Subject: Rotating pulverizer for 15 to 22 t excavators

We supply demolition contractors and want a rotating hydraulic pulverizer: an excavator attachment that crushes concrete walls, slabs and beams and cuts the reinforcing bar. We expect to build 150 a year.

It hangs from our adapter plate by twelve M30 screws. Measured from the centre, they sit at ±275 × ±212.5, ±275 × ±97.5 and ±150 × ±212.5 mm. Keep it under 1,600 kg. With the head in line, it must stay within 2,500 mm high at any jaw position, 1,300 mm long and 750 mm wide.

The jaws must open to at least 650 mm at the tips and bite there with at least 400 kN when wide open. The blades must cut 32 mm bar of 600 N/mm² tensile strength.

The carrier gives 350 bar for the jaws through 3/4 inch SAE 6000 psi flanges, and 170 bar for rotation through 12S hoses with 24° cones. On some carriers the jaw hoses come down through the adapter, on others they come in from the sides. The driver must be able to turn the tool endlessly either way. It must hold its heading against 2.5 kN·m and give way, not break, well above that.

It works all day in dust, water and falling rubble, which must not pack in the jaws. Worn teeth and blades are changed on site without welding, and greasing must need no dismantling.

Our works and suppliers cover casting, forging, plate work, welding, machining, gear cutting, heat treatment, plating, rubber and plastics moulding, and painting.

# The design

**What the bite asks for**

Three numbers set the tool: 650 mm of opening, 400 kN at the tips with the jaw wide open, and 1,600 kg. The first two want long jaws and a big cylinder, and the third wants neither.

I first weigh two moving jaws against one. With two, each jaw still has to carry the full 400 kN at its tip. Each therefore needs a cylinder of full bore, with its own pins, rod and gland, only with a shorter stroke. That is mass I don't have. One jaw fixed to the housing and one moving jaw need one cylinder, and the driver can rest the fixed jaw against the wall before he closes.

The moving tip lies 868 mm from the pivot, and the cylinder pushes on a pin 513 mm from it. A stroke of 335 mm swings the jaw 53.8° and opens the tips to 749 mm. With the jaw open, the cylinder's line passes 461 mm from the pivot. A 160 mm bore gives 704 kN at 350 bar, so 704 × 461 / 868 = 374 kN at the tip, which is too little. A 180 mm bore gives 891 kN and 473 kN. The lever shrinks to 234 mm as the jaw shuts, so the tip force falls to 240 kN. I accept that, because the thickest concrete is met with the jaw open.

**Keeping the rod out of the rubble**

With the barrel pinned in the housing, the chromed rod would run out to the jaw, where concrete falls. I turn the cylinder round: the rod is pinned at the top of the housing and the barrel moves. The rod then stays sheltered, and the hoses end on a rod head that only rocks by 17°.

The price is that all the oil goes through the rod. A 34 × 7 mm feed tube in the rod's 50 mm bore takes oil to the full face of the piston, and the ring side uses the room round the tube. The tube seals on 32 mm at its foot and is welded to a sealing ring on a 28 mm neck. Pressure therefore loads it with only 35 × π/4 × (32² − 28²) = 6.6 kN. The barrel, 180 bore and 230 outside, sees 146 MPa at its bore, where S355 yields at about 345 MPa. The fatigue of the weld at its base is still open.

**Pins**

Each end of the cylinder puts 445 kN on each side of an 80 mm pin. The rod's eye is only 112 mm wide, while the housing's bosses start 141 mm from the centre. A pin spanning that gap would bend far too much. I press a 42CrMo4 sleeve through the eye. It carries the load out to within 2 mm of the bosses, and the pin sees 445 kN × 54 mm / 50,100 mm³ = 480 MPa.

The barrel pin is the harder worked: 445 kN × 60 mm gives 534 MPa. 42CrMo4 yields at about 650 MPa at this size, which would leave only 650 / 534 = 1.2. A thicker pin would need larger eyes and bosses at the top of the jaw, and more mass. A broken pin at either end of the cylinder would let the jaw drop, and in 42CrMo4 the upper one would have only 650 / 480 = 1.35. I therefore make both of 34CrNiMo6, which yields at about 800 MPa at this size: 800 / 534 = 1.5 for the barrel pin and 800 / 480 = 1.67 for the upper one. Those margins are against yield; I haven't yet worked out fatigue from repeated bites.

On the main pin, the cylinder's 891 kN and the tip's 473 kN add up to about 1,220 kN in a bite at the tips. At 115 mm it then sees 608 kN × 76.5 mm / 149,000 mm³ = 312 MPa. A full bite 300 mm from the pivot loads it with about 2,000 kN, and 1,000 kN × 76.5 mm / 149,000 mm³ = 513 MPa. 42CrMo4 yields at about 550 MPa at this size, which leaves only 550 / 513 = 1.07. Nearer in, the blades bite, and a 32 mm bar gives way at 386 kN, but thick concrete caught there could bend the pin. Its grease outlets lie roughly square to the load. Each of these three pins has a flatted head in a matching pocket, so it cannot turn, and a screwed cap at the other end. The bushes are case-hardened 16MnCr5. Bronze discs take the jaw's side thrust, and shims set its play.

**Jaws that break and clear**

The fixed rails stand 300 mm apart inside, and the two moving rails pass between them, so the concrete breaks in bending. Two windows in the fixed tooth plate lie under the moving rails and let the rubble through.

The side plates are 30 mm and the cheeks 25 mm, of 450 HB wear steel. Taken alone, a side plate 700 mm out from the pivot is 123 mm deep and sees about 530 MPa in a full bite, and more nearer its end. S355 would yield there if the bolted tooth plate gave it no help. The same holds for the cheeks, at 400 MPa 600 mm out. The harder steel doesn't make the welds along these edges last longer, and their life is not shown.

The tooth plates are welded from wear steel and bolted on. Two 40 mm locking pins in each take the shear. The bolts clamp, and resist prying: the fixed tips stand 112 mm beyond their seat, so 473 kN there puts about 111 kN on each rear bolt. An M20 of class 12.9 can be tightened to about 200 kN. The blades are 190 × 75 × 32 mm, of tool steel at 52 HRC. Each has four cutting edges and is held by two screws. Shims set the gap between the blades to 0.6 mm, and a stop in the throat keeps a bar on both of them.

**Turning without winding up the hoses**

A 250 cm³ motor at 170 bar gives 676 N·m, so driving the housing directly fails. Through a 17-tooth pinion and a 76-tooth slewing ring it gives 3.0 kN·m before losses. Cross-port relief valves set at 170 bar let it slip above that. The motor sits in the head, so only the two jaw lines cross the joint, through a rotary union on the axis. A V-ring round the union's rotor keeps rubble out of the gear.

The jaw hoses bolt to a bar that spans the head. It has one pair of ports on top and one at its ends, and blanking flanges close the pair not in use.

**Making 150 a year**

At this volume I build the housing, jaw and head from cut plate, welded in jigs. Each needs a way in for the torch and a land for every fillet. The wear steel is preheated. Pin bosses and the ring's seats are machined after welding, because the weld pulls them. Thin covers and shims are laser cut. Pins, bushes, rod, piston and gland are turned, with grinding where they run or seal.

The slewing ring, motor, valves, seals, hoses, fittings, screws and lifting eyes are bought.

**Putting it together**

The three weldments come first. In the cylinder, the sleeve goes into the rod's eye, then the feed tube, gland and piston, then the barrel, and last the bushes and the port block. The blades and tooth plates are bolted on. The cylinder is hung on its upper pin, the jaw is brought in with its discs and shims, and the main and barrel pins are pushed through. The head, complete with motor, union and ring, is set on the housing and screwed up from below. Hoses and covers follow.

**Check against the brief**

- Mass under 1,600 kg: missed. My estimate is 1,720 kg, mostly thick plate. Thinner plate alone would take it from the jaws' strength. The opening has 99 mm to spare, so both jaws must be shortened, and the cylinder and plates lightened with them, until more than 120 kg is gone. Bite, bar cutting and the stresses in the plates then have to be worked out again.
- Adapter: met, with twelve 33 mm holes in the given places.
- Height: met. It is 2,160 mm with the jaw open and 2,257 mm at the lowest point of the jaw's swing.
- Length: met, at about 1,170 mm.
- Width: met, at 670 mm over the head's base, which the 660 mm slewing ring sets.
- Opening: met, 749 mm.
- Tip force with the jaw open: met, 473 kN, or about 440 kN after an estimated friction loss.
- 32 mm bar: met by calculation, to be tested. The bar needs 804 mm² × 480 N/mm² = 386 kN. At the blade's outer end, 356 mm from the pivot, an estimated 180 kN·m left after friction gives 506 kN.
- Rotation: endless. Holding 2.5 kN·m is met on the 3.0 kN·m relief setting, above which it slips; creep through the motor is to be tested.
- Hose connections: met, from above or from the sides.
- Rubble clearing: to be tested on site.
- Dust and water: not shown. The slewing ring and rod are sealed, but only grease keeps grit out of the pins' bushes. Their wear needs a test, and seals if it is too fast.
- Wear parts: met, all bolted or pinned.
- Greasing: met, through nine nipples, two of them reached through holes in the back plate.
- Not costed.

The weak spots are the mass, the main pin, which has only 1.07 against yield in a full bite 300 mm from the pivot, and the barrel pin, which has the smaller margin of the two cylinder pins, 1.5 against yield. The brief gives no figure for prying with the arm, so the slewing ring still has to be confirmed for that. If it broke, the housing and jaw would fall, so the ring and its screws must be worked out for the breakout force of a 22 t carrier at the jaw tips. A stronger ring may add mass.

Not yet in the model that follows:
- The slewing ring's sum for prying, and any stronger ring: holds up release.
- A stronger main pin, for full bites close to the pivot: holds up release.
- Shorter jaws with a lighter cylinder and plates: hold up release, as the tool is too heavy without them.
- Fatigue sums for the three pins and the welds of the side plates, cheeks and barrel, and thicker sections where they fail: hold up release.

design.py (build123d, millimetres) builds the pieces and their assembly, and ends with product, the parts list, where each made piece names the folder of its shop programs. Its other words: bodies: what moves as one, the first standing still; joins: how the copies of a body hold; joints: a tree, each at 0 in the pose drawn; holds_by: the pair that keeps a setting, or hand, or load; flexible: thin and springy; stops: copies that meet at the end of a range; loops: pins that close a linkage; couples: gears, screws, belts and cables; cables: drawn only; order: each copy with the way it comes from, and how far; show: about six seconds of the product at work; stands: false if it is held, hung or bolted down; mounted: what a wall, door or bench holds; part_of: the larger machine; yearly: how many are made in a year; spec: the ratings, loads, sizes and flows of such a product. Part 1 of 3:

FILE: design.py
"""Rotating hydraulic demolition pulverizer, hanging from its head with the jaw open."""
from functools import cache
from math import acos, atan2, copysign, cos, degrees, dist, pi, radians, sin, sqrt, tan

from build123d import *


GAP = 0.1  # welds and their root gaps are not drawn; plate edges are dressed to fit when they are tacked
FIT, ROOM = 1, 2  # round a piece in a cut hole, and beside a cut edge that must not bear
CLEAR = {8: 9, 10: 11, 12: 13.5, 16: 17.5, 20: 22}  # clearance holes
PITCH = {8: 1.25, 10: 1.5, 12: 1.75, 16: 2, 20: 2.5}
WASHER = {12: (13, 24, 2.5), 16: (17, 30, 3), 20: (21, 37, 3)}
NIPPLE, PLUG, SMALL_PORT, LARGE_PORT = (10, 1, 10), (20, 1.5, 12), (18, 1.5, 16), (27, 2, 20)  # ports: diameter, pitch, thread's length
FITTINGS = {SMALL_PORT: (24, 24, 12, 8), LARGE_PORT: (32, 36, 16, 16)}  # ISO 8434-1 12S and 20S: hexagon, nut, stud, bore
PULL_TAP, CAP_TAP, VALVE_TAP, UNION_TAP = (10, 12), (8, 18), (10, 18), (10, 24)  # blind threads: diameter, length
BLOCK_TAP, FLANGE_TAP, SEAT_TAP, TOOTH_TAP, DOWEL_TAP = (12, 24), (10, 18), (16, 34), (20, 26), (12, 16)

# Linkage, in side view (x, z)
PIVOT, ROD_PIN, TUBE_AT = (-27, 813), (-411, 1573), (-413, 638)
CENTRES, TILT, STROKE = 940, 30.4, 335
BARREL_PIN = (ROD_PIN[0] + CENTRES * cos(radians(TILT)), ROD_PIN[1] - CENTRES * sin(radians(TILT)))
FIXED_DIP, MOVING_DIP = 111.5, 56.5  # each jaw's line below +x; u runs along it from the pivot, n across it

# Housing
INSIDE, SIDE_T, PANEL_T, SKIN_T = 155, 30, 16, 12
OUTSIDE, PANEL_Y = INSIDE + SIDE_T, INSIDE + (SIDE_T - PANEL_T) / 2
SIDE_BACK = [(-658, 584, 1250), (-452, 1258, 500), (-652, 1654, 175)]
PANEL_CORNER, PANEL_FOOT, LOBE_R, LOBE_STEP = (-260, 1308, 180), 310, 140, 22
DECK_Z, DECK_T, DECK_X, DECK_Y = 1785, 22, 373, 220
DECK_BULGE = [(240, DECK_Y), (92, 308, 8), (84, 287, 12)]  # its recess lets a socket reach each ring bolt in turn
FRONT_R, FRONT_DIP, FRONT_LEAN, KNEE, KNEE_R, WRAP, TAIL = 128, 28, 2, 606, 360, 106, 185
FRONT_Y, FLARE_Y, ARCH_R = 207, 247, 141
BACK_BENDS = [(-421, 1259, 350), (-610, 1640, 145), (-330, 1774)]
GUN_HOLE, GUN_HOLE_AT = 40, 118  # for the grease gun, from the back plate's upper end
GUSSET_X, GUSSET = 156, [(0, -15), (15, 0), (77, 0), (77, -89), (24, -212), (24, -302), (0, -302)]
ACCESS, ACCESS_BOLTS, ACCESS_WINDOW, ACCESS_DROP, COVER_T = (262, 320), (230, 290), (200, 250), 198, 6
TUBE_D, TUBE_WALL, TUBE_L, WEB_T = 133, 25, 414, 25
EYE_AT, EYE_T, EYE_R, EYE_H = (-54, 1067), 20, 67, 89

# Pins: diameter, boss, pocket, head, cap screws, their circle
MAIN, SMALL = (115, 180, (126, 124), 150, 16, 72), (80, 130, (84, 84), 100, 12, 52)
HEAD_H, PIN_PLAY, CAP_T, BOSS_Y, JAW_BOSS_Y, THRUST_Y, CLEVIS_Y = 20, 0.1, 25, 205, 143, 134.1, 65
ROD_BOSS_Y, BOSS_STEP = 141, 8
POCKET_R, PULL_HOLES, NIPPLE_WELL, END_FLOAT = 12, 30, (18, 18), 0.8
GREASE_Y, GREASE_DEPTH, GREASE_ANGLE, GREASE_D, CAP_BORE = 83, 108, 70, 6, 20
PIVOT_BUSH, EYE_BUSH, PRESS, DISC = (115, 130, 90), (80, 95, 60), 0.08, (116, 148, 5)  # bore, outside, length

# Blades and their carriers (u, n)
BLADE, BLADE_HOLES, SHIM_T, BLADE_GAP = (190, 75, 32), 90, 1, 0.6
RING_D, RING_SEAT, RING_SEAT_R, CARRIER_T, SHEAR_Y, GUARD_HOLE = 36, 6, 0.5, 70, -29, 34
BLADE_SEAT, FIXED_FACE = BLADE[2] + SHIM_T - ROOM, SHEAR_Y + BLADE_GAP + ROOM  # the blades stand proud; shims set their gap
FIXED_BLADE, MOVING_BLADE = (261, -90), (256, -30)
BAR_STOP = (172, -23)  # keeps a bar that is pushed into the throat on both blades

# Fixed tooth plate and seat
SEAT_U, SEAT_N, SEAT_T, JAW_WIDTH = (492, 777), -151, 20, 403
RAIL_T, RAIL_BEVEL, FIXED_BASE_T, FIXED_RAIL_Y, EAR, RIB_T = 45, 4, 60, 150, 43, 30
FIXED_TEETH = [(497, -50), (545, 22, 12), (564, -28, 10), (666, -28, 10), (694, 22, 12), (727, -42, 10), (854, -42, 100),
               (889, -39), (875, -125, 120), (838, -156), (SEAT_U[1] + ROOM, -208)]
CENTRE_RIB = [(747, 0), (747, 12), (724, 35), (560, 35), (540, 12), (540, 0)]
WINDOW = [(558, 28, 14), (706, 28, 14), (706, 62, 14), (678, 82, 20), (662, 123, 18), (606, 123, 18), (590, 82, 20), (558, 66, 14)]
FIXED_BOLTS, FIXED_DOWELS = [(u, y) for u in (555, 715) for y in (-108, 108)], [(560, 0), (715, 0)]

# Moving jaw
CHEEK_Y, CHEEK_T, HUB_D, HUB_END, HUB_Y, HUB_LOBE = 101, 25, 180, 174, 128, 122
CHEEK_BACK = [(570, 346, 300), (493, 683, 900), (549, 1030, 220), (451, 1188, 88), (288, 1188, 88), (347, 935, 92)]
SOLE_U, SOLE_N, SOLE_T, SOLE_Y, NOSE_T, NOSE_H = (138, 800), 55, 35, 130, 25, 100
JAW_BACK_TOP, JAW_BACK_U, JAW_BACK_N = (473, 950), 689, 187
JAW_COVER, JAW_COVER_BOLTS, JAW_WINDOW, JAW_COVER_AT, JAW_EYE_AT = (325, 172), (280, 140), (240, 150), 405, 135
MOVING_BASE_U, MOVING_BASE_T, MOVING_RAIL_Y = (443, 872), 40, 70
MOVING_FACE = SOLE_N - MOVING_BASE_T
MOVING_TEETH = [(584, MOVING_FACE), (622, -94, 12), (660, -8, 12), (797, -8, 12), (861, -107), (935, -10, 125), (880, 85), (860, 98), (831, 142)]
REAR_TOOTH = [(447, MOVING_FACE), (488, -96, 12), (528, MOVING_FACE)]
MOVING_BOLTS, MOVING_DOWELS = [(u, y) for u in (490, 580, 738) for y in (-52, 52)], [(580, 0), (650, 0)]
DOWEL, DOWEL_SEAT, DOWEL_FIT, DOWEL_HOLE = (40, 36), 17, 39.95, (40.2, 18)

# Cylinder
BORE, BARREL_D, ROD_D, EYE_Y, OIL_D = 180, 230, 125, 64, 20
BASE_FACE, SPIGOT, EYE_SHOULDER, EYE_END, EYE_FACET, BLEED_AT, BLEED_L = 180, 10, 105, 85, 88, 150, 95
PISTON_L, PISTON_WALL, PISTON_THREAD, LAND_D, GLAND_L, GLAND_RIM, GLAND_THREAD = 105, 13, (90, 3), 100, 110, 15, (190, 3)
PISTON_AT = CENTRES - BASE_FACE - PISTON_L
GLAND_AT, ROD_END = PISTON_AT - STROKE - GLAND_L, PISTON_AT + PISTON_L - PISTON_WALL - 1
BARREL_L = CENTRES - BASE_FACE + SPIGOT - GLAND_AT - GLAND_RIM
ROD_HEAD_D, ROD_HEAD, ROD_FLAT, ROD_BORE, ROD_BORE_END = 200, (-100, 205), 65, 50, 100
ROD_SPIGOT, ROD_EYE_Y, ROD_SHOULDER, ROD_NECK, WIPER_MOUTH, LOCK_D = (70, 6), 56, 90, (121, 23), 131, 10
SLEEVE_D, SLEEVE_BORE, SLEEVE_COLLAR, SLEEVE_Y, SLEEVE_TURN = 140, 84, (146, 10), ROD_BOSS_Y - ROOM, 40
FEED_D, FEED_NECK, FEED_HEAD_L, HEAD_SEAT, FOOT_SEAT, FOOT_L, FEED_PLAY, FEED_PROUD = 34, 28, 24, 55, 32, 30, 0.1, 4
BLOCK, BLOCK_AT, BLOCK_PORTS, BLOCK_SCREWS, VALVE_SCREWS, VALVE_WAY = (120, 106, 100), 145, 50, (92, 76), (50, 80), (16, 18)
BLOCK_SKEWS, ROTOR_SKEW, LONG_DROP, FERRULE = (15, 25), 30, 40, 65  # the two hoses loop side by side, clear of the walls and windows
FOOT_AT, HEAD_AT = BLOCK_AT - FEED_HEAD_L / 2, ROD_END - FEED_HEAD_L
FEED_L = ROD_END - FOOT_AT + FEED_PROUD
# Grooves: start, width, diameter at the bottom
PISTON_GUIDES, PISTON_SEAL, PISTON_O = [(8, 25, 175), (72, 25, 175)], (47, 11, 160), (7, 7.6, 105.6)
WIPER, ROD_SEAL, ROD_GUIDES, GLAND_O = (4, 8, 135), (20, 12, 140), [(38, 20, 130), (62, 20, 130)], (91, 6.2, 174.4)
FEED_O, FOOT_O, FACE_SEAT, BACK_UP_T = (6, 7.6, 49.4), (6, 7.6, 26.4), (32, 2.7), 1.4  # ISO 3601-2, with room for back-up rings
CORD, O_RINGS = 3.5, {"Feed O-ring": 49, "Foot O-ring": 26, "Piston O-ring": 99, "Gland O-ring": 174, "Face O-ring": 25, "Stator O-ring": 176}  # 90 Shore A

# Head
BASE_Z, BASE_T, TOP_Z, TOP_T, HEAD_X, TOP_Y, BASE_Y, BASE_R = 1876, 30, 2135, 25, 350, 272, 228, 335
FLOOR_Z = BASE_Z + BASE_T
WALL_H, WALL_T, WALL_Y, END_X, RIB_X = TOP_Z - FLOOR_Z, 15, 160, 317, (88, 203)
WALL_DRAIN, WALL_DRAIN_X, TOE_LIFT = (30, 10), 254, 6  # they also let the tap through at the ring bolts' holes
MOUNT_D, CENTRE_NOTCH = 33, 4  # the carrier's adapter: twelve M30 screws over 550 x 425
MOUNT = [(i * x, j * y) for x, y in ((275, 212.5), (275, 97.5), (150, 212.5)) for i in (-1, 1) for j in (-1, 1)]
HEAD_COVER, HEAD_COVER_BOLTS, HEAD_COVER_Z, VENT, VENT_D = (330, 175), (280, 140), 131, (38, 27), 10
BAR, BAR_Z, BAR_SCREWS, BAR_SEAT_T, BAR_WAY = (85, 520, 80), 2002, (54, 256), 60, 18
SAE_34, FLANGE_T, PORT_Y = (50.8, 23.8), 25, 68  # SAE J518 6000 psi, 3/4 inch, on top and at both ends
PORT_AT, PORT_BOSS, ELBOW_LEAN, ELBOW = (160, 45), (45, 70), 15, (44, 62)
RELIEF, RELIEF_PORTS, RELIEF_HOLES = (60, 80, 50), [(0, -17), (0, 17)], [(-20, 0), (20, 0)]

# Slewing ring and drive
RING_OD, RACE_D, SEAT_DEPTH, OUTER_H, INNER_H, OUTER_PCD, INNER_PCD = 660, 564, 3, 49, 64, 620, 510
MODULE, PINION_TEETH, RING_TEETH, BACKLASH, PINION_Z, PINION_H = 6, 17, 76, 0.3, 1829, 40
MOTOR_X, MOTOR_PILOT, MOTOR_BOLTS, SHAFT_D, KEY = -MODULE * (RING_TEETH - PINION_TEETH) / 2, 125, 113, 40, (12, 8, 56)
PINION_HUB, PINION_L = 70, 66
BALL_D, BALL_Z, GEAR_NIPPLE = 20, 1850, (55, 222)
CLAMP_HOLES, CLAMP_D = (620, 200), 8.5  # the deck is screwed down by them for milling; they lie outside the gear's room
KEYWAY, END_WASHER, DECK_SEAT, BASE_SEAT = 23.3, (56, 6), (440, RACE_D - 2), (RACE_D - 2, RING_OD + 2)

# Rotary union
STATOR_D, STATOR_H, ROTOR_D, ROTOR_FOOT, ROTOR_FLATS, ROTOR_PORTS, UNION_D = 180, 126, 80, (110, 100), 80, 50, 18.5
UNION_WAY, CROSSING_L, SINK_D, ROTOR_PLAY, ROTOR_NECK, ROTOR_RAMP = 18, 60, 18, 0.16, 77, 4
STATOR_HOLE, STATOR_O, UNION_SCREWS, UNION_WELL = 182, (10, 4.8, 176.4), (60, 2 * PORT_Y), (18, 11)
UNION_CAP, UNION_WAYS, UNION_SEALS = (92, 10), [(68, 20, 94), (25, 20, 94)], [(z, 6, 91) for z in (10, 53.5, 96)]
ROTOR_L = STATOR_H - UNION_CAP[1] - 1.8

ON_BASE = (Align.CENTER, Align.CENTER, Align.MIN)
HANGING = (Align.CENTER, Align.CENTER, Align.MAX)
HALVES = [Rot(0, 0, 0), Rot(0, 0, 180)]


def about(dip, u, n, *radius):
    """Side-view place of a point u along a line that dips from the pivot, and n to its left."""
    c, s = cos(radians(dip)), sin(radians(dip))
    return (PIVOT[0] + u * c + n * s, PIVOT[1] - u * s + n * c, *radius)


def fixed(*point):
    return about(FIXED_DIP, *point)


def moving(*point):
    return about(MOVING_DIP, *point)


def front(r, top=DECK_Z):
    """Top end and knee of the housing's front, on the line that passes the pivot at r."""
    x, z = about(FRONT_DIP, r, KNEE + (r - FRONT_R) * tan(radians(FRONT_DIP + FRONT_LEAN) / 2))
    return [(x - (top - z) * tan(radians(FRONT_LEAN)), top), (x, z, KNEE_R + r - FRONT_R)]


def grid(size):
    return [(i * size[0] / 2, j * size[1] / 2) for i in (-1, 1) for j in (-1, 1)]


def circle(d, angles):
    return [(d / 2 * cos(radians(a)), d / 2 * sin(radians(a))) for a in angles]


def mirrored(half):
    return half + [(x, -y, *r) for x, y, *r in reversed(half)]


def outline(corners):
    """A face bounded by straights through corners (x, y), rounded where one has a radius as well."""
    with BuildSketch() as sketch:
        with BuildLine():
            FilletPolyline([c[:2] for c in corners], radius=[c[2] if len(c) > 2 else 0 for c in corners], close=True)
        make_face()
    return sketch.sketch


def tube_hole(at, d):
    """A cut hole with room for its tolerance; the round piece lies against one side of it."""
    return Pos(at[0], at[1] + FIT - GAP) * Circle(d / 2 + FIT, mode=Mode.PRIVATE)


def plate(corners, thickness):
    with BuildPart() as part:
        with BuildSketch():
            add(outline(corners))
        extrude(amount=thickness)
    return part.part


def turned(profile, outer_grooves=(), inner_grooves=()):
    """A round body about z from corners (diameter, z)."""
    with BuildPart() as part:
        with BuildSketch(Plane.XZ):
            Polygon(*[(d / 2, z) for d, z in profile], align=None)
            for grooves, side in ((outer_grooves, Align.MIN), (inner_grooves, Align.MAX)):
                for z, width, d in grooves:
                    with Locations((d / 2, z)):
                        Rectangle(d / 2, width, align=(side, Align.MIN), mode=Mode.SUBTRACT)
        revolve(axis=Axis.Z)
    return part.part


def drilled(d, depth):
    """The room that a twist drill leaves below z = 0."""
    return turned([(0, 0), (d, 0), (d, -depth), (0, -depth - 0.3 * d)])


def ported(port, depth=None):
    """A thread below z = 0, over its tap drill."""
    d, pitch, length = port
    core, depth = d - pitch, depth or length + 3 * pitch
    return turned([(0, 0), (d, 0), (d, -length), (core, -length), (core, -depth), (0, -depth - 0.3 * core)])


def tapped(d, length):
    return ported((d, PITCH[d], length))


def unroll(line):
    """The straights of a bent plate's middle line: plane, start and end on the blank, and the bend that follows."""
    ways = [Vector(b[0] - a[0], 0, b[1] - a[1]) for a, b in zip(line, line[1:])]
    legs, s, lost = [], 0, 0
    for corner, end, way, then in zip(line, line[1:], ways, ways[1:] + ways[-1:]):
        angle, radius = degrees(atan2(then.cross(way).Y, then.dot(way))), end[2] if len(end) > 2 else 0
        x, cut = way.normalized(), radius * tan(radians(abs(angle)) / 2)
        plane = Plane(Vector(corner[0], 0, corner[1]) + x * (lost - s), x, (-x.Z, 0, x.X))
        legs.append((plane, s, s + way.length - lost - cut, angle, radius))
        s, lost = legs[-1][2] + radius * radians(abs(angle)), cut
    return legs


def fold(blank, legs):
    with BuildPart() as part:
        for plane, start, end, angle, radius in legs:
            with BuildSketch(plane.offset(-SKIN_T / 2)):
                add(blank)
                with Locations(((start + end) / 2, 0)):
                    Rectangle(end - start, 1000, mode=Mode.INTERSECT)
            leg = extrude(amount=SKIN_T)
            if radius:
                axis = Axis(plane.from_local_coords((end, 0, copysign(radius, angle))), (0, -copysign(1, angle), 0))
                revolve(leg.faces().group_by(Axis(plane.origin, plane.x_dir))[-1], axis, abs(angle))
    return part.part


def gear(teeth, addendum, dedendum, thinner, root_r=0):
    """Involute teeth of 20 degrees, one of them on +x."""
    r = MODULE * teeth / 2
    base, root, tip = r * cos(radians(20)), r - dedendum * MODULE, r + addendum * MODULE
    involute = lambda at: degrees(tan(acos(base / at)) - acos(base / at))
    half = lambda at: 90 / teeth - degrees(thinner / 2 / r) + involute(r) - involute(max(at, base))
    radii = [max(base, root) + (tip - max(base, root)) * (k / 5) ** 2 for k in range(6)]
    with BuildSketch() as tooth:
        with BuildLine():
            flanks = [Spline([circle(2 * at, [side * half(at)])[0] for at in radii]) for side in (-1, 1)]
            ThreePointArc(flanks[0] @ 1, (tip, 0), flanks[1] @ 1)
            Polyline(flanks[0] @ 0, (0, 0), flanks[1] @ 0)
        make_face()
    with BuildSketch() as sketch:
        Circle(root)
        with PolarLocations(0, teeth):
            add(tooth.sketch)
        if root_r:
            fillet([v for v in sketch.vertices() if abs(Vector(v).length - root) < 0.01], root_r)
    return sketch.sketch


OUTER_HOLES = circle(OUTER_PCD, range(5, 360, 10))
INNER_HOLES = circle(INNER_PCD, [quarter + a for quarter in range(0, 360, 90) for a in range(-25, 26, 10)])
FRONT_LEGS = unroll([*front(FRONT_R, DECK_Z - 0.25), about(FRONT_DIP, FRONT_R, -FRONT_R * tan(radians(WRAP / 2)), FRONT_R),
                     about(FRONT_DIP + WRAP, FRONT_R, -TAIL)])
BACK_LEGS = unroll([fixed(-SKIN_T / 2, -160), fixed(-SKIN_T / 2, -509, 110), *BACK_BENDS])
JAW_LEGS = unroll([JAW_BACK_TOP, moving(JAW_BACK_U, JAW_BACK_N, 45), moving(JAW_BACK_U, SOLE_N + SOLE_T + GAP)])
JAW_WEB_AT = Plane((PIVOT[0], 0, PIVOT[1]), (JAW_BACK_TOP[0] - PIVOT[0], 0, JAW_BACK_TOP[1] - 12 - PIVOT[1]),
                   (PIVOT[1] + 12 - JAW_BACK_TOP[1], 0, JAW_BACK_TOP[0] - PIVOT[0]))


# ---- Housing

def make_side_plate():
    edge = FRONT_R - SKIN_T / 2 - GAP
    with BuildPart() as part:
        with BuildSketch():
            add(outline([(-DECK_X, DECK_Z), (PANEL_CORNER[0], DECK_Z), PANEL_CORNER, about(FRONT_DIP, edge, PANEL_FOOT),
                         about(FRONT_DIP, edge, LOBE_STEP), about(FRONT_DIP, LOBE_R, LOBE_STEP),
                         fixed(LOBE_R, LOBE_R * tan(radians(FIXED_DIP - FRONT_DIP) / 2), LOBE_R),
                         fixed(LOBE_R, -148, 50), fixed(372, -148, 70), fixed(423, -80), fixed(SEAT_U[0] - ROOM, -80),
                         fixed(SEAT_U[0] - ROOM, SEAT_N), fixed(SEAT_U[1], SEAT_N), fixed(SEAT_U[1], -209), *SIDE_BACK]))
            for at, pin in ((PIVOT, MAIN), (ROD_PIN, SMALL)):
                with Locations(at):
                    Circle((pin[1] - BOSS_STEP) / 2 + FIT, mode=Mode.SUBTRACT)
            add(tube_hole(TUBE_AT, TUBE_D), mode=Mode.SUBTRACT)
        extrude(amount=SIDE_T)
    return part.part


def make_side_panel():
    edge, (x, z, r) = FRONT_R - SKIN_T / 2 - GAP, PANEL_CORNER
    with BuildPart() as part:
        with BuildSketch():
            add(outline([*front(edge), about(FRONT_DIP, edge, PANEL_FOOT + GAP), (x + GAP, z + GAP, r), (x + GAP, DECK_Z)]))
            with Locations((0, DECK_Z - ACCESS_DROP)):
                RectangleRounded(*ACCESS_WINDOW, 25, mode=Mode.SUBTRACT)
                with Locations(grid(ACCESS_BOLTS)):
                    Circle(16 / 2, mode=Mode.SUBTRACT)
        extrude(amount=PANEL_T)
    return part.part


def make_deck():
    half = [(DECK_X, DECK_Y, 8), *DECK_BULGE]
    with BuildSketch() as drive:  # turns the union's rotor
        Circle((ROTOR_FOOT[0] + 5) / 2)
        Rectangle(ROTOR_FLATS + 3, 2 * ROTOR_FOOT[0], mode=Mode.INTERSECT)
    with BuildPart() as part:
        with BuildSketch():
            add(outline(mirrored(half + [(-x, *rest) for x, *rest in reversed(half)])))
            add(drive.sketch, mode=Mode.SUBTRACT)
            for holes, d in ((INNER_HOLES, CLEAR[16]), (grid(CLAMP_HOLES), CLAMP_D)):
                with Locations(holes):
                    Circle(d / 2, mode=Mode.SUBTRACT)
        extrude(amount=DECK_T)
        with Locations((0, 0, DECK_T - SEAT_DEPTH)):
            add(ring(*DECK_SEAT, SEAT_DEPTH), mode=Mode.SUBTRACT)
    return part.part


def front_blank():
    arch, wrap, tail = FRONT_LEGS[1][1], FRONT_LEGS[1][2], FRONT_LEGS[2][1]
    step, beside = wrap - LOBE_STEP - ROOM, OUTSIDE + GAP
    with BuildSketch() as blank:
        add(outline(mirrored([(0, FRONT_Y), (wrap - 148, FRONT_Y), (wrap - 50, FLARE_Y), (tail + 55, FLARE_Y), (tail + TAIL, beside + 12),
                              (tail + TAIL, beside), (step, beside), (step, INSIDE + 1), (wrap - 104, ARCH_R), (arch, ARCH_R)])))
        with Locations((arch, 0)):
            Circle(ARCH_R, mode=Mode.SUBTRACT)
        with Locations(Pos(ACCESS_DROP, 0) * Rot(0, 0, 90)):
            RectangleRounded(*ACCESS_WINDOW, 25, mode=Mode.SUBTRACT)
            with Locations(grid(ACCESS_BOLTS)):
                Circle(CLEAR[16] / 2, mode=Mode.SUBTRACT)
    return blank.sketch

def make_front_plate():
    plane, _, knee, angle, _ = FRONT_LEGS[0]
    crown = plane.location * Pos(knee, 0, -KNEE_R) * Rot(0, 13, 0) * Pos(KNEE_R * radians(-angle - 13), 0, KNEE_R)
    with BuildPart() as part:
        add(fold(front_blank(), FRONT_LEGS))
        with BuildSketch(crown):  # the arch runs up into the knee
            SlotCenterPoint((30, 0), (0, 0), 2 * ARCH_R)
        extrude(amount=60, both=True, mode=Mode.SUBTRACT)
    return part.part


def back_blank():
    end = BACK_LEGS[-1][2]
    with BuildSketch() as blank:
        add(outline(mirrored([(0, INSIDE - GAP), (end, INSIDE - GAP)])))
        with Locations(mirrored([(end - GUN_HOLE_AT, SLEEVE_Y - EYE_BUSH[2] / 2)])):
            Circle(GUN_HOLE / 2, mode=Mode.SUBTRACT)
    return blank.sketch


def make_back_plate():
    return fold(back_blank(), BACK_LEGS)


def make_gusset():
    return plate(GUSSET, SKIN_T)

def make_cross_tube():
    return ring(TUBE_D - 2 * TUBE_WALL, TUBE_D, TUBE_L)


CARRIER_BACK = [(GAP, -275), (195, -186, 150), (SEAT_U[0] - GAP, -186)]


def make_centre_web():
    with BuildPart() as part:
        with BuildSketch():
            add(outline([(u, n - GAP, *r) for u, n, *r in CARRIER_BACK[:2]]
                        + [(SEAT_U[0] + ROOM, CARRIER_BACK[2][1] - GAP), (SEAT_U[0] + ROOM, SEAT_N), (745, SEAT_N), (745, -205), (400, -430, 400), (GAP, -440)]))
            add(Rot(0, 0, FIXED_DIP) * Pos(-PIVOT[0], -PIVOT[1]) * tube_hole(TUBE_AT, TUBE_D), mode=Mode.SUBTRACT)
        extrude(amount=WEB_T)
    return part.part


def blade_pocket(at, side):
    """The blade's seat, open toward side, with relieved corners."""
    with BuildSketch() as sketch:
        with Locations((at[0], at[1] + side * BLADE[1] / 2)):
            Rectangle(BLADE[0] + 0.4, 2 * BLADE[1])
        with Locations([(at[0] + end * (BLADE[0] / 2 - 4), at[1] - side * (BLADE[1] / 2 - 4)) for end in (-1, 1)]):
            Circle(8)
    return sketch.sketch


def blade_holes(at):
    return [(at[0] + end * BLADE_HOLES / 2, at[1]) for end in (-1, 1)]


def carrier(corners, hub_r, at, side):
    """Its blade lies toward side, in the upper face if that is +1."""
    face = Plane.XY.offset(CARRIER_T * (side > 0))
    with BuildPart() as part:
        with BuildSketch():
            add(outline(corners))
            Circle(hub_r, mode=Mode.SUBTRACT)
            with Locations(blade_holes(at)):
                Circle(CLEAR[20] / 2, mode=Mode.SUBTRACT)
        extrude(amount=CARRIER_T)
        with BuildSketch(face):
            add(blade_pocket(at, side))
        extrude(amount=-side * BLADE_SEAT, mode=Mode.SUBTRACT)
        with Locations([face.location * Pos(centre) * Rot(90 - 90 * side, 0, 0) for centre in blade_holes(at)]):
            add(drilled(RING_D, BLADE_SEAT + RING_SEAT), mode=Mode.SUBTRACT)
    return part.part


def make_fixed_carrier():
    edge, end = FIXED_BLADE[1] + BLADE[1] / 2 - 1, SEAT_U[0] - GAP
    return carrier([*CARRIER_BACK, (end, SEAT_N + SEAT_T), (end - 6, SEAT_N, 18), (437, SEAT_N, 24), (437, -23, 42), (374, -23, 20),
                    (360, edge), (BAR_STOP[0], edge), (*BAR_STOP, 8), (60, BAR_STOP[1]), (60, edge), (GAP, -160)], HUB_D / 2 + 12, FIXED_BLADE, 1)


def make_tooth_seat():
    with BuildPart() as part:
        with BuildSketch():
            add(outline(mirrored([(SEAT_U[0], JAW_WIDTH / 2), (SEAT_U[1], JAW_WIDTH / 2), (SEAT_U[1], 115, 30), (756, 80, 30)])))
            add([outline(WINDOW), outline(WINDOW).mirror(Plane.XZ)], mode=Mode.SUBTRACT)
            for holes, d in ((FIXED_BOLTS, CLEAR[20]), (FIXED_DOWELS, DOWEL_FIT)):
                with Locations(holes):
                    Circle(d / 2, mode=Mode.SUBTRACT)
        extrude(amount=SEAT_T)
    return part.part


def cover(size, bolts, d, corner):
    with BuildPart() as part:
        with BuildSketch():
            RectangleRounded(*size, corner)
            with Locations(grid(bolts)):
                Circle(CLEAR[d] / 2, mode=Mode.SUBTRACT)
        extrude(amount=COVER_T)
    return part.part


def make_access_plate():
    return cover(ACCESS, ACCESS_BOLTS, 16, 12)


# ---- Pins and their seats

def boss_outside(pin, inside, plate_y, outside):
    """From the inner end; its shoulder lies on the plate."""
    return [(pin[1] - BOSS_STEP, 0), (pin[1] - BOSS_STEP, plate_y - inside), (pin[1], plate_y - inside), (pin[1], outside - inside)]


PIVOT_BOSS = boss_outside(MAIN, THRUST_Y, OUTSIDE, BOSS_Y)
ROD_BOSS, JAW_BOSS = boss_outside(SMALL, ROD_BOSS_Y, OUTSIDE, BOSS_Y), boss_outside(SMALL, CLEVIS_Y, CHEEK_Y + CHEEK_T, JAW_BOSS_Y)


def boss(pin, outside):
    """The pocket keeps the pin's head from turning; either side takes head or cap."""
    d, pocket, length = pin[0], pin[2], outside[-1][1]
    with BuildPart() as part:
        add(turned([(d, 0), *outside, (d, length)]))
        with BuildSketch(Plane.XY.offset(length)):
            RectangleRounded(*pocket, POCKET_R)
        extrude(amount=-HEAD_H, mode=Mode.SUBTRACT)
    return part.part


def make_pivot_boss():
    return boss(MAIN, PIVOT_BOSS)


def make_rod_boss():
    return boss(SMALL, ROD_BOSS)


def make_jaw_boss():
    return boss(SMALL, JAW_BOSS)


def pin_length(boss_y):
    """The cap seats on the pin's end, so that its screws don't pinch the joint."""
    return 2 * (boss_y - HEAD_H) + END_FLOAT


def pin_end(boss_y):
    return Pos(0, 0, -pin_length(boss_y)) * Rot(0, 180, 0)


def cap_holes(pin):
    return circle(pin[5], (90, 210, 330))


def headed_pin(pin, boss_y):
    d, _, pocket, head, screw, _ = pin
    d, length = d - PIN_PLAY, pin_length(boss_y)
    with BuildPart() as part:
        add(turned([(0, HEAD_H), (head - 8, HEAD_H), (head, HEAD_H - 4), (head, 0), (d, 0), (d, 6 - length), (d - 4, -length), (0, -length)],
                   [(-4, 4, d - 1)]))
        Box(pocket[0] - 1, pocket[1] - 1, 3 * length, mode=Mode.INTERSECT)
        with Locations(pin_end(boss_y)), Locations(cap_holes(pin)):
            add(tapped(screw, 2 * screw), mode=Mode.SUBTRACT)
    return part.part


GREASE_INLETS = [Pos(0, 0, HEAD_H - NIPPLE_WELL[1]), pin_end(BOSS_Y)]
GREASE_OUTLETS = [Rot(0, 0, GREASE_ANGLE) * Pos(MAIN[0] / 2, 0, HEAD_H - BOSS_Y + end * GREASE_Y) * Rot(0, 90, 0) for end in (-1, 1)]


def make_main_pin():
    """Its head is a little oblong, so that it goes in only with the grease outlets square to the load, where bending is least."""
    with BuildPart() as part:
        add(headed_pin(MAIN, BOSS_Y))
        with Locations((0, 0, HEAD_H)):
            Hole(NIPPLE_WELL[0] / 2, NIPPLE_WELL[1])
        with Locations(GREASE_INLETS):
            add(ported(NIPPLE, GREASE_DEPTH), mode=Mode.SUBTRACT)
        with Locations(GREASE_OUTLETS):
            add(drilled(GREASE_D, MAIN[0] / 2), mode=Mode.SUBTRACT)
    return part.part


def cylinder_pin(boss_y):
    with BuildPart() as part:
        add(headed_pin(SMALL, boss_y))
        with Locations((0, 0, HEAD_H)), Locations(circle(2 * PULL_HOLES, (45, 225))):
            add(tapped(*PULL_TAP), mode=Mode.SUBTRACT)  # for the puller
    return part.part


def make_rod_pin():
    return cylinder_pin(BOSS_Y)


def make_barrel_pin():
    return cylinder_pin(JAW_BOSS_Y)


def cap(pin, bore=0):
    _, _, pocket, head, screw, _ = pin
    with BuildPart() as part:
        with BuildSketch():
            Circle(head / 2)
            Rectangle(pocket[0] - 1, pocket[1] - 1, mode=Mode.INTERSECT)
            if bore:
                Circle(bore / 2, mode=Mode.SUBTRACT)
        extrude(amount=CAP_T)
        with Locations((0, 0, CAP_T)), Locations(cap_holes(pin)):
            CounterBoreHole(CLEAR[screw] / 2, 0.75 * screw + 1, screw)
    return part.part


def make_main_cap():
    return cap(MAIN, CAP_BORE)


def make_small_cap():
    return cap(SMALL)


def bush_profile(size):
    """Pressing it in closes the bore to its size."""
    bore, d, length = size
    return [(bore + PRESS, length), (d - 1, length), (d + PRESS, length - 2), (d + PRESS, 2), (d - 1, 0), (bore + PRESS, 0)]


def grease_groove(size, d):
    return size[2] / 2 - GREASE_D / 2 - 1, GREASE_D + 2, d


PIVOT_GROOVE, EYE_GROOVE, FEED_GROOVE = grease_groove(PIVOT_BUSH, PIVOT_BUSH[0] + 3), grease_groove(EYE_BUSH, EYE_BUSH[0] + 3), grease_groove(EYE_BUSH, EYE_BUSH[1] - 2)
BUSH_HOLES = [half * Pos(EYE_BUSH[1] / 2, 0, EYE_BUSH[2] / 2) * Rot(0, 90, 0) for half in HALVES]


def make_pivot_bush():
    return turned(bush_profile(PIVOT_BUSH), inner_grooves=[PIVOT_GROOVE])


def make_eye_bush():
    """In the sleeve, grease from the nipple runs round the outer groove and through two holes to the inner one."""
    with BuildPart() as part:
        add(turned(bush_profile(EYE_BUSH), [FEED_GROOVE], [EYE_GROOVE]))
        with Locations(BUSH_HOLES):
            Hole(GREASE_D / 2, EYE_BUSH[1] - EYE_BUSH[0])
    return part.part


def make_thrust_disc():
    return ring(*DISC)


def make_pivot_shim():
    """Its thickness is chosen to leave the jaw 0.2 of side play."""
    return ring(*DISC[:2], SHIM_T)


# ---- Moving jaw

def make_cheek():
    back, rear = SOLE_N + SOLE_T, PIVOT[0] - HUB_LOBE
    with BuildPart() as part:
        with BuildSketch():
            add(outline([moving(SOLE_U[0] - ROOM, back), moving(SOLE_U[1], back), moving(SOLE_U[1], SOLE_N + NOSE_H - 2), *CHEEK_BACK,
                         (rear, PIVOT[1] + HUB_LOBE, 120), (rear, PIVOT[1] - HUB_LOBE * tan(radians(90 - MOVING_DIP) / 2), 120),
                         moving(SOLE_U[0] - ROOM, -HUB_LOBE, 120)]))
            for at, d in ((PIVOT, HUB_END), (BARREL_PIN, SMALL[1] - BOSS_STEP)):
                with Locations(at):
                    Circle(d / 2 + FIT, mode=Mode.SUBTRACT)
        extrude(amount=CHEEK_T)
    return part.part


def make_doubler():
    x, z = BARREL_PIN
    with BuildPart() as part:
        with BuildSketch():
            add(outline([(JAW_BACK_TOP[0] + 6, JAW_BACK_TOP[1] + 2), (524, 1025, 150), (x + 46, z + 82, 78), (x - 108, z + 82, 78), (355, JAW_BACK_TOP[1] + 2)]))
            add(tube_hole(BARREL_PIN, SMALL[1] - BOSS_STEP), mode=Mode.SUBTRACT)
        extrude(amount=CHEEK_T)
    return part.part


HUB_BORE = [(PIVOT_BUSH[1] + 2, 0), (PIVOT_BUSH[1], 3), (PIVOT_BUSH[1], 2 * HUB_Y - 3), (PIVOT_BUSH[1] + 2, 2 * HUB_Y)]

HUB_OUTSIDE = [(HUB_END, 0), (HUB_END, HUB_Y - CHEEK_Y), (HUB_D, HUB_Y - CHEEK_Y), (HUB_D, HUB_Y + CHEEK_Y), (HUB_END, HUB_Y + CHEEK_Y), (HUB_END, 2 * HUB_Y)]


def make_hub():
    return turned(HUB_BORE + HUB_OUTSIDE[::-1])


def make_sole():
    heel = sqrt((HUB_D / 2 + GAP) ** 2 - SOLE_N ** 2)
    with BuildPart() as part:
        with BuildSketch():
            add(outline(mirrored([(heel, CHEEK_Y - GAP), (SOLE_U[0], CHEEK_Y - GAP), (SOLE_U[0], 149), (202, 149), (310, SOLE_Y), (SOLE_U[1], SOLE_Y)])))
            for holes, d in ((MOVING_BOLTS, CLEAR[20]), (MOVING_DOWELS, DOWEL_FIT)):
                with Locations(holes):
                    Circle(d / 2, mode=Mode.SUBTRACT)
        extrude(amount=SOLE_T)
    return part.part


def make_nose():
    return plate(mirrored([(0, SOLE_Y), (NOSE_H, SOLE_Y)]), NOSE_T)


def jaw_blank():
    with BuildSketch() as blank:
        add(outline(mirrored([(0, CHEEK_Y - GAP), (JAW_LEGS[-1][2], CHEEK_Y - GAP)])))
        with Locations((JAW_COVER_AT, 0)):
            RectangleRounded(*JAW_WINDOW, 25, mode=Mode.SUBTRACT)
            with Locations(grid(JAW_COVER_BOLTS)):
                Circle(12 / 2, mode=Mode.SUBTRACT)
    return blank.sketch


def make_jaw_back():
    return fold(jaw_blank(), JAW_LEGS)


def make_jaw_web():
    reach = dist(PIVOT, (JAW_BACK_TOP[0], JAW_BACK_TOP[1] - 12)) - SKIN_T / 2 - 1.5
    return plate(mirrored([(HUB_D / 2 + GAP, CHEEK_Y - GAP), (reach, CHEEK_Y - GAP)]), SKIN_T)


def make_moving_carrier():
    edge = MOVING_BLADE[1] - BLADE[1] / 2 + 1
    return carrier([(0, SOLE_N), (430, SOLE_N), (430, -96, 42), (367, -96, 20), (355, edge), (139, edge), (100, -150, 110), (15, -150), (0, -60)],
                   HUB_D / 2 + GAP, MOVING_BLADE, -1)


def make_blade_guard():
    with BuildPart() as part:
        add(plate([(SOLE_U[0], SOLE_N), (326, SOLE_N), (326, -58, 22), (SOLE_U[0], -58)], CHEEK_T))
        with Locations(blade_holes(MOVING_BLADE)):
            Hole(GUARD_HOLE / 2)
    return part.part


def make_jaw_cover():
    return cover(JAW_COVER, JAW_COVER_BOLTS, 12, 12)


# ---- Wear parts

def tooth_base(face, thickness, bolts, dowels):
    with BuildPart() as part:
        extrude(face, thickness, dir=(0, 0, 1))
        with Locations([Pos(at) * Rot(180, 0, 0) for at in bolts]):
            add(tapped(*TOOTH_TAP), mode=Mode.SUBTRACT)
        with Locations([Pos(at) * Rot(180, 0, 0) for at in dowels]):
            add(drilled(*DOWEL_HOLE), mode=Mode.SUBTRACT)
    return part.part


def make_fixed_base():
    u, y = SEAT_U[0], FIXED_RAIL_Y - GAP
    with BuildSketch() as face:
        add(outline(mirrored([(u + 35, 29, 8), (u, 29), (u, JAW_WIDTH / 2), (u + EAR, JAW_WIDTH / 2), (u + EAR, y), (837, y), (837, 128), (756, 128, 60)])))
        add([outline(WINDOW), outline(WINDOW).mirror(Plane.XZ)], mode=Mode.SUBTRACT)
    return tooth_base(face.sketch, FIXED_BASE_T, FIXED_BOLTS, FIXED_DOWELS)


def make_moving_base():
    (rear, tip), notch = MOVING_BASE_U, RAIL_T / 2 + ROOM
    return tooth_base(outline(mirrored([(REAR_TOOTH[-1][0] + GAP, notch), (rear, notch), (rear, SOLE_Y), (tip, SOLE_Y), (tip, 58, 20), (tip - 38, 38, 25)])),
                      MOVING_BASE_T, MOVING_BOLTS, MOVING_DOWELS)


def rail(teeth, back, thickness=RAIL_T):
    """The edges of the teeth are bevelled on both faces."""
    with BuildPart() as part:
        add(plate(teeth + back, thickness))
        with BuildLine(mode=Mode.PRIVATE) as seat:
            Polyline([c[:2] for c in (teeth[-1], *back, teeth[0])])
        flat = [e for e in part.edges().filter_by(Plane.XY) if seat.line.distance_to((e.center().X, e.center().Y)) > 0.1]
        chamfer(flat, RAIL_BEVEL)
    return part.part


def make_fixed_rail():
    (rear, end), n = SEAT_U, SEAT_N + SEAT_T
    return rail(FIXED_TEETH, [(end + ROOM, n), (rear + EAR + ROOM, n), (rear + EAR + ROOM, n + FIXED_BASE_T + ROOM), (rear, n + FIXED_BASE_T + ROOM)])


def make_moving_rail():
    nose, tip = SOLE_U[1] + NOSE_T + ROOM, MOVING_BASE_U[1] + ROOM
    return rail(MOVING_TEETH, [(nose, 140), (nose, SOLE_N + ROOM), (tip, SOLE_N + ROOM), (tip, MOVING_FACE)])


def make_rear_tooth():
    """Its foot is let into a notch of the base, bears on the notch's end and on the sole, and is welded all round."""
    return rail(REAR_TOOTH, [(REAR_TOOTH[-1][0], SOLE_N), (REAR_TOOTH[0][0], SOLE_N)])


def make_centre_rib():
    return rail(CENTRE_RIB, [], RIB_T)


DOWEL_OUTSIDE = [(DOWEL[0] - 2, DOWEL[1]), (DOWEL[0], DOWEL[1] - 2), (DOWEL[0], 2), (DOWEL[0] - 2, 0)]


def make_locking_pin():
    """Two of them take the shear of a tooth plate; the thread is for the puller."""
    with BuildPart() as part:
        add(turned([(0, DOWEL[1]), *DOWEL_OUTSIDE, (0, 0)]))
        with Locations(Rot(180, 0, 0)):
            add(tapped(*DOWEL_TAP), mode=Mode.SUBTRACT)
    return part.part


def make_blade():
    """A shear blade: its four long edges are ground square and sharp, and it is turned to each in turn."""
    with BuildPart() as part:
        Box(*BLADE, align=ON_BASE)
        for face in (Pos(0, 0, BLADE[2]), Rot(180, 0, 0)):
            with Locations(face), Locations(blade_holes((0, 0))):
                CounterBoreHole(20 / 2, RING_D / 2, RING_SEAT)
        rims = [e for e in part.edges().filter_by(GeomType.CIRCLE) if e.radius > RING_D / 2 - 1]
        fillet([e for e in rims if 1 < e.arc_center.Z < BLADE[2] - 1], RING_SEAT_R)  # against cracks in the quench
    return part.part


def make_shim():
    with BuildPart() as part:
        with BuildSketch():
            Rectangle(BLADE[0] - 2, BLADE[1] - 6)
            with Locations(blade_holes((0, 0))):
                Circle(RING_D / 2 + 0.5, mode=Mode.SUBTRACT)
        extrude(amount=SHIM_T)
    return part.part


LOCKING_RING = (21, RING_D - 0.2, 2 * RING_SEAT - 0.5)  # the blade seats even without a shim


def make_locking_ring():
    return ring(*LOCKING_RING)


# ---- Cylinder: z runs from the rod's eye toward the barrel's, x points up

BARREL_MOUTH = [(GLAND_THREAD[0], 0), (GLAND_THREAD[0], 56), (BORE + 5, 56), (BORE, 66)]
BARREL_RELIEF = (50, 6, GLAND_THREAD[0] + 1)
BARREL_BEVEL = [(BORE + 3, BARREL_L), (BARREL_D, BARREL_L - 20)]  # welded right through, onto the base's spigot
GLAND_LOCK, PISTON_LOCK = Pos(BARREL_D / 2, 0, 25) * Rot(0, 90, 0), Pos(0, 34, PISTON_L)  # set screws that lock the two large threads


def make_barrel():
    with BuildPart() as part:
        add(turned([*BARREL_MOUTH, (BORE, BARREL_L), *BARREL_BEVEL, (BARREL_D, 0)], inner_grooves=[BARREL_RELIEF]))
        with Locations(GLAND_LOCK):
            Cylinder(LOCK_D / 2, BARREL_D / 2, align=HANGING, mode=Mode.SUBTRACT)
    return part.part


BASE_OUTSIDE = [(BORE - 0.2, -BASE_FACE), (BORE - 0.2, SPIGOT - BASE_FACE), (BARREL_D, SPIGOT - BASE_FACE), (BARREL_D, EYE_END)]
BASE_INSIDE = [(150, -BASE_FACE), (150, 3 - BASE_FACE), (50, 3 - BASE_FACE), (50, 45 - BASE_FACE)]
EYE_WELL, EYE_WELL_X = 20, 95
EYE_NIPPLE = Pos(EYE_WELL_X, 0, 0) * Rot(0, 90, 0)  # it feeds the room between the two bushes

def make_barrel_base():
    with BuildPart() as part:
        add(turned([*BASE_OUTSIDE, (0, EYE_END), (0, BASE_INSIDE[-1][1]), *BASE_INSIDE[::-1]]))
        with Locations([half * Pos(0, EYE_Y, -EYE_SHOULDER) for half in HALVES]):
            Box(BARREL_D, BARREL_D, BARREL_D, align=(Align.CENTER, Align.MIN, Align.MIN), mode=Mode.SUBTRACT)
        with Locations([Rot(0, side * 45, 0) * Pos(0, 0, EYE_FACET) for side in (-1, 1)]):
            Box(BARREL_D, BARREL_D, BARREL_D, align=ON_BASE, mode=Mode.SUBTRACT)
        with Locations(Rot(90, 0, 0)):
            Hole(EYE_BUSH[1] / 2)
        with Locations(BLEED):
            add(ported(PLUG, BLEED_L), mode=Mode.SUBTRACT)
        with Locations(EYE_NIPPLE):
            Cylinder(EYE_WELL / 2, BARREL_D / 2, align=ON_BASE, mode=Mode.SUBTRACT)
            add(ported(NIPPLE, EYE_WELL_X - EYE_BUSH[0] / 2), mode=Mode.SUBTRACT)
    return part.part


BLEED = Pos(BARREL_D / 2, 0, -BLEED_AT) * Rot(0, 90, 0)
ROD_OUTSIDE = [(PISTON_THREAD[0] - 5, ROD_END), (PISTON_THREAD[0], ROD_END - 2.5), (PISTON_THREAD[0], PISTON_AT + 24), (LAND_D - 3, PISTON_AT + 24),
               (LAND_D - 0.06, PISTON_AT + 20), (LAND_D - 0.06, PISTON_AT), (ROD_NECK[0], PISTON_AT),
               (ROD_NECK[0], PISTON_AT - ROD_NECK[1]), (ROD_D, PISTON_AT - ROD_NECK[1] - 5)]
ROD_INSIDE = [(HEAD_SEAT + 3, ROD_END), (HEAD_SEAT, ROD_END - 5), (HEAD_SEAT, HEAD_AT), (ROD_BORE, HEAD_AT)]

ROD_FOOT = [(ROD_SPIGOT[0] - 0.1, ROD_HEAD[1] - ROD_SPIGOT[1]), (ROD_SPIGOT[0] - 0.1, ROD_HEAD[1]), (ROD_D - 24, ROD_HEAD[1]), (ROD_D, ROD_HEAD[1] + 9)]
EYE_INSIDE = [(ROD_SPIGOT[0], ROD_HEAD[1]), (ROD_SPIGOT[0], ROD_FOOT[0][1] - 1), (ROD_BORE, ROD_FOOT[0][1] - 1),
              (ROD_BORE, BLOCK_AT + 20), (FOOT_SEAT + 4, BLOCK_AT + 13), (FOOT_SEAT, BLOCK_AT + 7), (FOOT_SEAT, ROD_BORE_END)]
EYE_OUTSIDE = [(ROD_HEAD_D, ROD_HEAD[1]), (ROD_HEAD_D, ROD_HEAD[0] + 30), (ROD_HEAD_D - 60, ROD_HEAD[0])]
ROD_RELIEF, ROD_STEP, RING_PORT = (PISTON_AT + 24, 6, PISTON_THREAD[0] - 5), BLOCK_AT - BLOCK[0] / 2 - 10, (16, PISTON_AT - 13)
BLOCK_SEAT = Pos(ROD_FLAT, 0, BLOCK_AT) * Rot(0, 90, 0)
PORTS = [(side * BLOCK_PORTS / 2, 0) for side in (-1, 1)]


def make_rod():
    """The groove at its foot is filled by the weld, which is ground flush. The ring port lies in a neck, which the gland's seals pass untouched."""
    with BuildPart() as part:
        add(turned([*ROD_INSIDE[::-1], *ROD_OUTSIDE, *ROD_FOOT[::-1], (ROD_BORE, ROD_FOOT[0][1])], [ROD_RELIEF]))
        with Locations(Pos(0, 0, RING_PORT[1]) * Rot(0, 90, 0)):
            Cylinder(RING_PORT[0] / 2, ROD_D, align=ON_BASE, mode=Mode.SUBTRACT)
    return part.part


def make_rod_eye():
    """One port feeds the full face through the feed tube, the other the ring side through the room round it."""
    with BuildPart() as part:
        add(turned([(0, ROD_BORE_END), *EYE_INSIDE[::-1], *EYE_OUTSIDE, (0, ROD_HEAD[0])]))
        with Locations([half * Pos(0, ROD_EYE_Y, ROD_SHOULDER) for half in HALVES]):
            Box(ROD_HEAD_D, ROD_HEAD_D, ROD_HEAD_D, align=(Align.CENTER, Align.MIN, Align.MAX), mode=Mode.SUBTRACT)
        with Locations((ROD_FLAT, 0, ROD_STEP)):
            Box(ROD_HEAD_D, ROD_HEAD_D, ROD_HEAD_D, align=(Align.MIN, Align.CENTER, Align.MIN), mode=Mode.SUBTRACT)
        with Locations(Rot(90, 0, 0)):
            Hole(SLEEVE_D / 2)
        with Locations(BLOCK_SEAT):
            with Locations(PORTS):
                Hole(OIL_D / 2, ROD_FLAT)
            with Locations(grid(BLOCK_SCREWS)):
                add(tapped(*BLOCK_TAP), mode=Mode.SUBTRACT)
    return part.part


SLEEVE_ARM, SLEEVE_SEAT = SLEEVE_D - 1, SLEEVE_D + PRESS
SLEEVE_OUTSIDE = [(SLEEVE_ARM, -SLEEVE_Y), (SLEEVE_ARM, -ROD_EYE_Y - 3), (SLEEVE_SEAT, -ROD_EYE_Y), (SLEEVE_SEAT, ROD_EYE_Y), (SLEEVE_COLLAR[0], ROD_EYE_Y),
                  (SLEEVE_COLLAR[0], ROD_EYE_Y + SLEEVE_COLLAR[1]), (SLEEVE_ARM, ROD_EYE_Y + 2 * SLEEVE_COLLAR[1]), (SLEEVE_ARM, SLEEVE_Y)]
SLEEVE_INSIDE = [(EYE_BUSH[1] + 2, SLEEVE_Y), (EYE_BUSH[1], SLEEVE_Y - 3), (EYE_BUSH[1], SLEEVE_Y - EYE_BUSH[2]), (SLEEVE_BORE, SLEEVE_Y - EYE_BUSH[2])]
SLEEVE_RELIEF = (ROD_EYE_Y - 4, 4, SLEEVE_ARM)
SLEEVE_NIPPLES = [Pos(SLEEVE_ARM / 2, 0, end * (SLEEVE_Y - EYE_BUSH[2] / 2)) * Rot(0, 90, 0) for end in (-1, 1)]


def make_eye_sleeve():
    """Pressed through the rod's eye, it carries the thrust out to both side plates, so that the pin is in short shear."""
    with BuildPart() as part:
        add(turned(SLEEVE_OUTSIDE + mirrored(SLEEVE_INSIDE), [SLEEVE_RELIEF]))
        with Locations(SLEEVE_NIPPLES):
            add(ported(NIPPLE, (SLEEVE_ARM - EYE_BUSH[0]) / 2), mode=Mode.SUBTRACT)
    return part.part


PISTON_OUTSIDE = [(BORE - 5, 0), (BORE - 1, 2), (BORE - 1, PISTON_L - 2), (BORE - 5, PISTON_L)]
PISTON_INSIDE = [(LAND_D, 0), (LAND_D, 25), (PISTON_THREAD[0], 25), (PISTON_THREAD[0], PISTON_L - PISTON_WALL), (36, PISTON_L - PISTON_WALL), (36, PISTON_L)]
PISTON_RELIEF, SPANNER = (PISTON_L - PISTON_WALL - 10, 10, PISTON_THREAD[0] + 1), (12, 12)
PISTON_SPANNER, GLAND_SPANNER = circle(125, (0, 180)), circle(165, (0, 180))


def make_piston():
    with BuildPart() as part:
        add(turned(PISTON_OUTSIDE + PISTON_INSIDE[::-1], [*PISTON_GUIDES, PISTON_SEAL], [PISTON_O, PISTON_RELIEF]))
        with Locations((0, 0, PISTON_L)), Locations(PISTON_SPANNER):
            add(drilled(*SPANNER), mode=Mode.SUBTRACT)
        with Locations(PISTON_LOCK):
            Hole(LOCK_D / 2, PISTON_WALL)
    return part.part


GLAND_OUTSIDE = [(BORE - 4, GLAND_L), (BORE - 0.1, GLAND_L - 5), (BORE - 0.1, 60), (GLAND_THREAD[0] - 5, 60), (GLAND_THREAD[0], 57.5),
                 (GLAND_THREAD[0], GLAND_RIM), (BARREL_D, GLAND_RIM), (BARREL_D, 4), (BARREL_D - 8, 0)]
GLAND_INSIDE = [(150, GLAND_L), (150, GLAND_L - 3), (ROD_D + 10, GLAND_L - 3), (ROD_D + 10, 86), (ROD_D + 0.6, 86),
                (ROD_D + 0.6, WIPER[0]), (WIPER_MOUTH, WIPER[0]), (WIPER_MOUTH, 0)]
GLAND_RELIEF = (GLAND_RIM, 6, GLAND_THREAD[0] - 5)


def make_gland():
    with BuildPart() as part:
        add(turned(GLAND_OUTSIDE + GLAND_INSIDE[::-1], [GLAND_O, GLAND_RELIEF], [WIPER, ROD_SEAL, *ROD_GUIDES]))
        with Locations(Rot(180, 0, 0)), Locations(GLAND_SPANNER):
            add(drilled(*SPANNER), mode=Mode.SUBTRACT)
    return part.part


TUBE_FOOT = [(FOOT_SEAT - 3, 0), (FOOT_SEAT - FEED_PLAY, 3), (FOOT_SEAT - FEED_PLAY, FOOT_L), (FEED_D, FOOT_L + 3)]
TUBE_NECK = [(FEED_NECK, FEED_L), (FEED_NECK, HEAD_AT - FOOT_AT), (FEED_D, HEAD_AT - FOOT_AT)]


def make_feed_tube():
    """Its foot seals in the eye on nearly the diameter of its neck, so that the oil hardly pushes or pulls on the head's weld."""
    return turned([(OIL_D, 0), *TUBE_FOOT, *TUBE_NECK[::-1], (OIL_D, FEED_L)], [FOOT_O])


def make_feed_head():
    """It is shut in between the piston and the bottom of its seat in the rod."""
    bore, d = FEED_NECK + 0.2, HEAD_SEAT - FEED_PLAY
    return turned([(bore, 0), (d, 0), (d, FEED_HEAD_L), (bore, FEED_HEAD_L)], [FEED_O])


VALVE_FACE = Pos(0, BLOCK[1] / 2, BLOCK[2] / 2) * Rot(-90, 0, 0)
VALVE_HOLES, VALVE_PORTS = grid(VALVE_SCREWS), [(PORTS[0][0], -VALVE_WAY[1]), (PORTS[0][0], VALVE_WAY[1]), PORTS[1]]
RING_WAY = BLOCK[2] / 2 - VALVE_WAY[1]
BLOCK_WAYS = [(RING_WAY, RING_WAY), (BLOCK[2] - LARGE_PORT[2], LARGE_PORT[2] + 3 * LARGE_PORT[1])]  # depths from below and from above


def make_port_block():
    """The ring side's oil leaves by one valve port and comes back by the next; the third joins the full face's straight way."""
    with BuildPart() as part:
        Box(*BLOCK, align=ON_BASE)
        with Locations(grid(BLOCK_SCREWS)):
            Hole(CLEAR[12] / 2)
        for port, (below, above) in zip(PORTS, BLOCK_WAYS):
            with Locations((*port, BLOCK[2])):
                add(ported(LARGE_PORT, above), mode=Mode.SUBTRACT)
            with Locations(Pos(port) * Rot(180, 0, 0)):
                Hole(FACE_SEAT[0] / 2, FACE_SEAT[1])
                add(drilled(OIL_D, below), mode=Mode.SUBTRACT)
        with Locations(VALVE_FACE):
            with Locations(VALVE_PORTS):
                add(drilled(VALVE_WAY[0], BLOCK[1] / 2), mode=Mode.SUBTRACT)
            with Locations(VALVE_HOLES):
                add(tapped(*VALVE_TAP), mode=Mode.SUBTRACT)
    return part.part
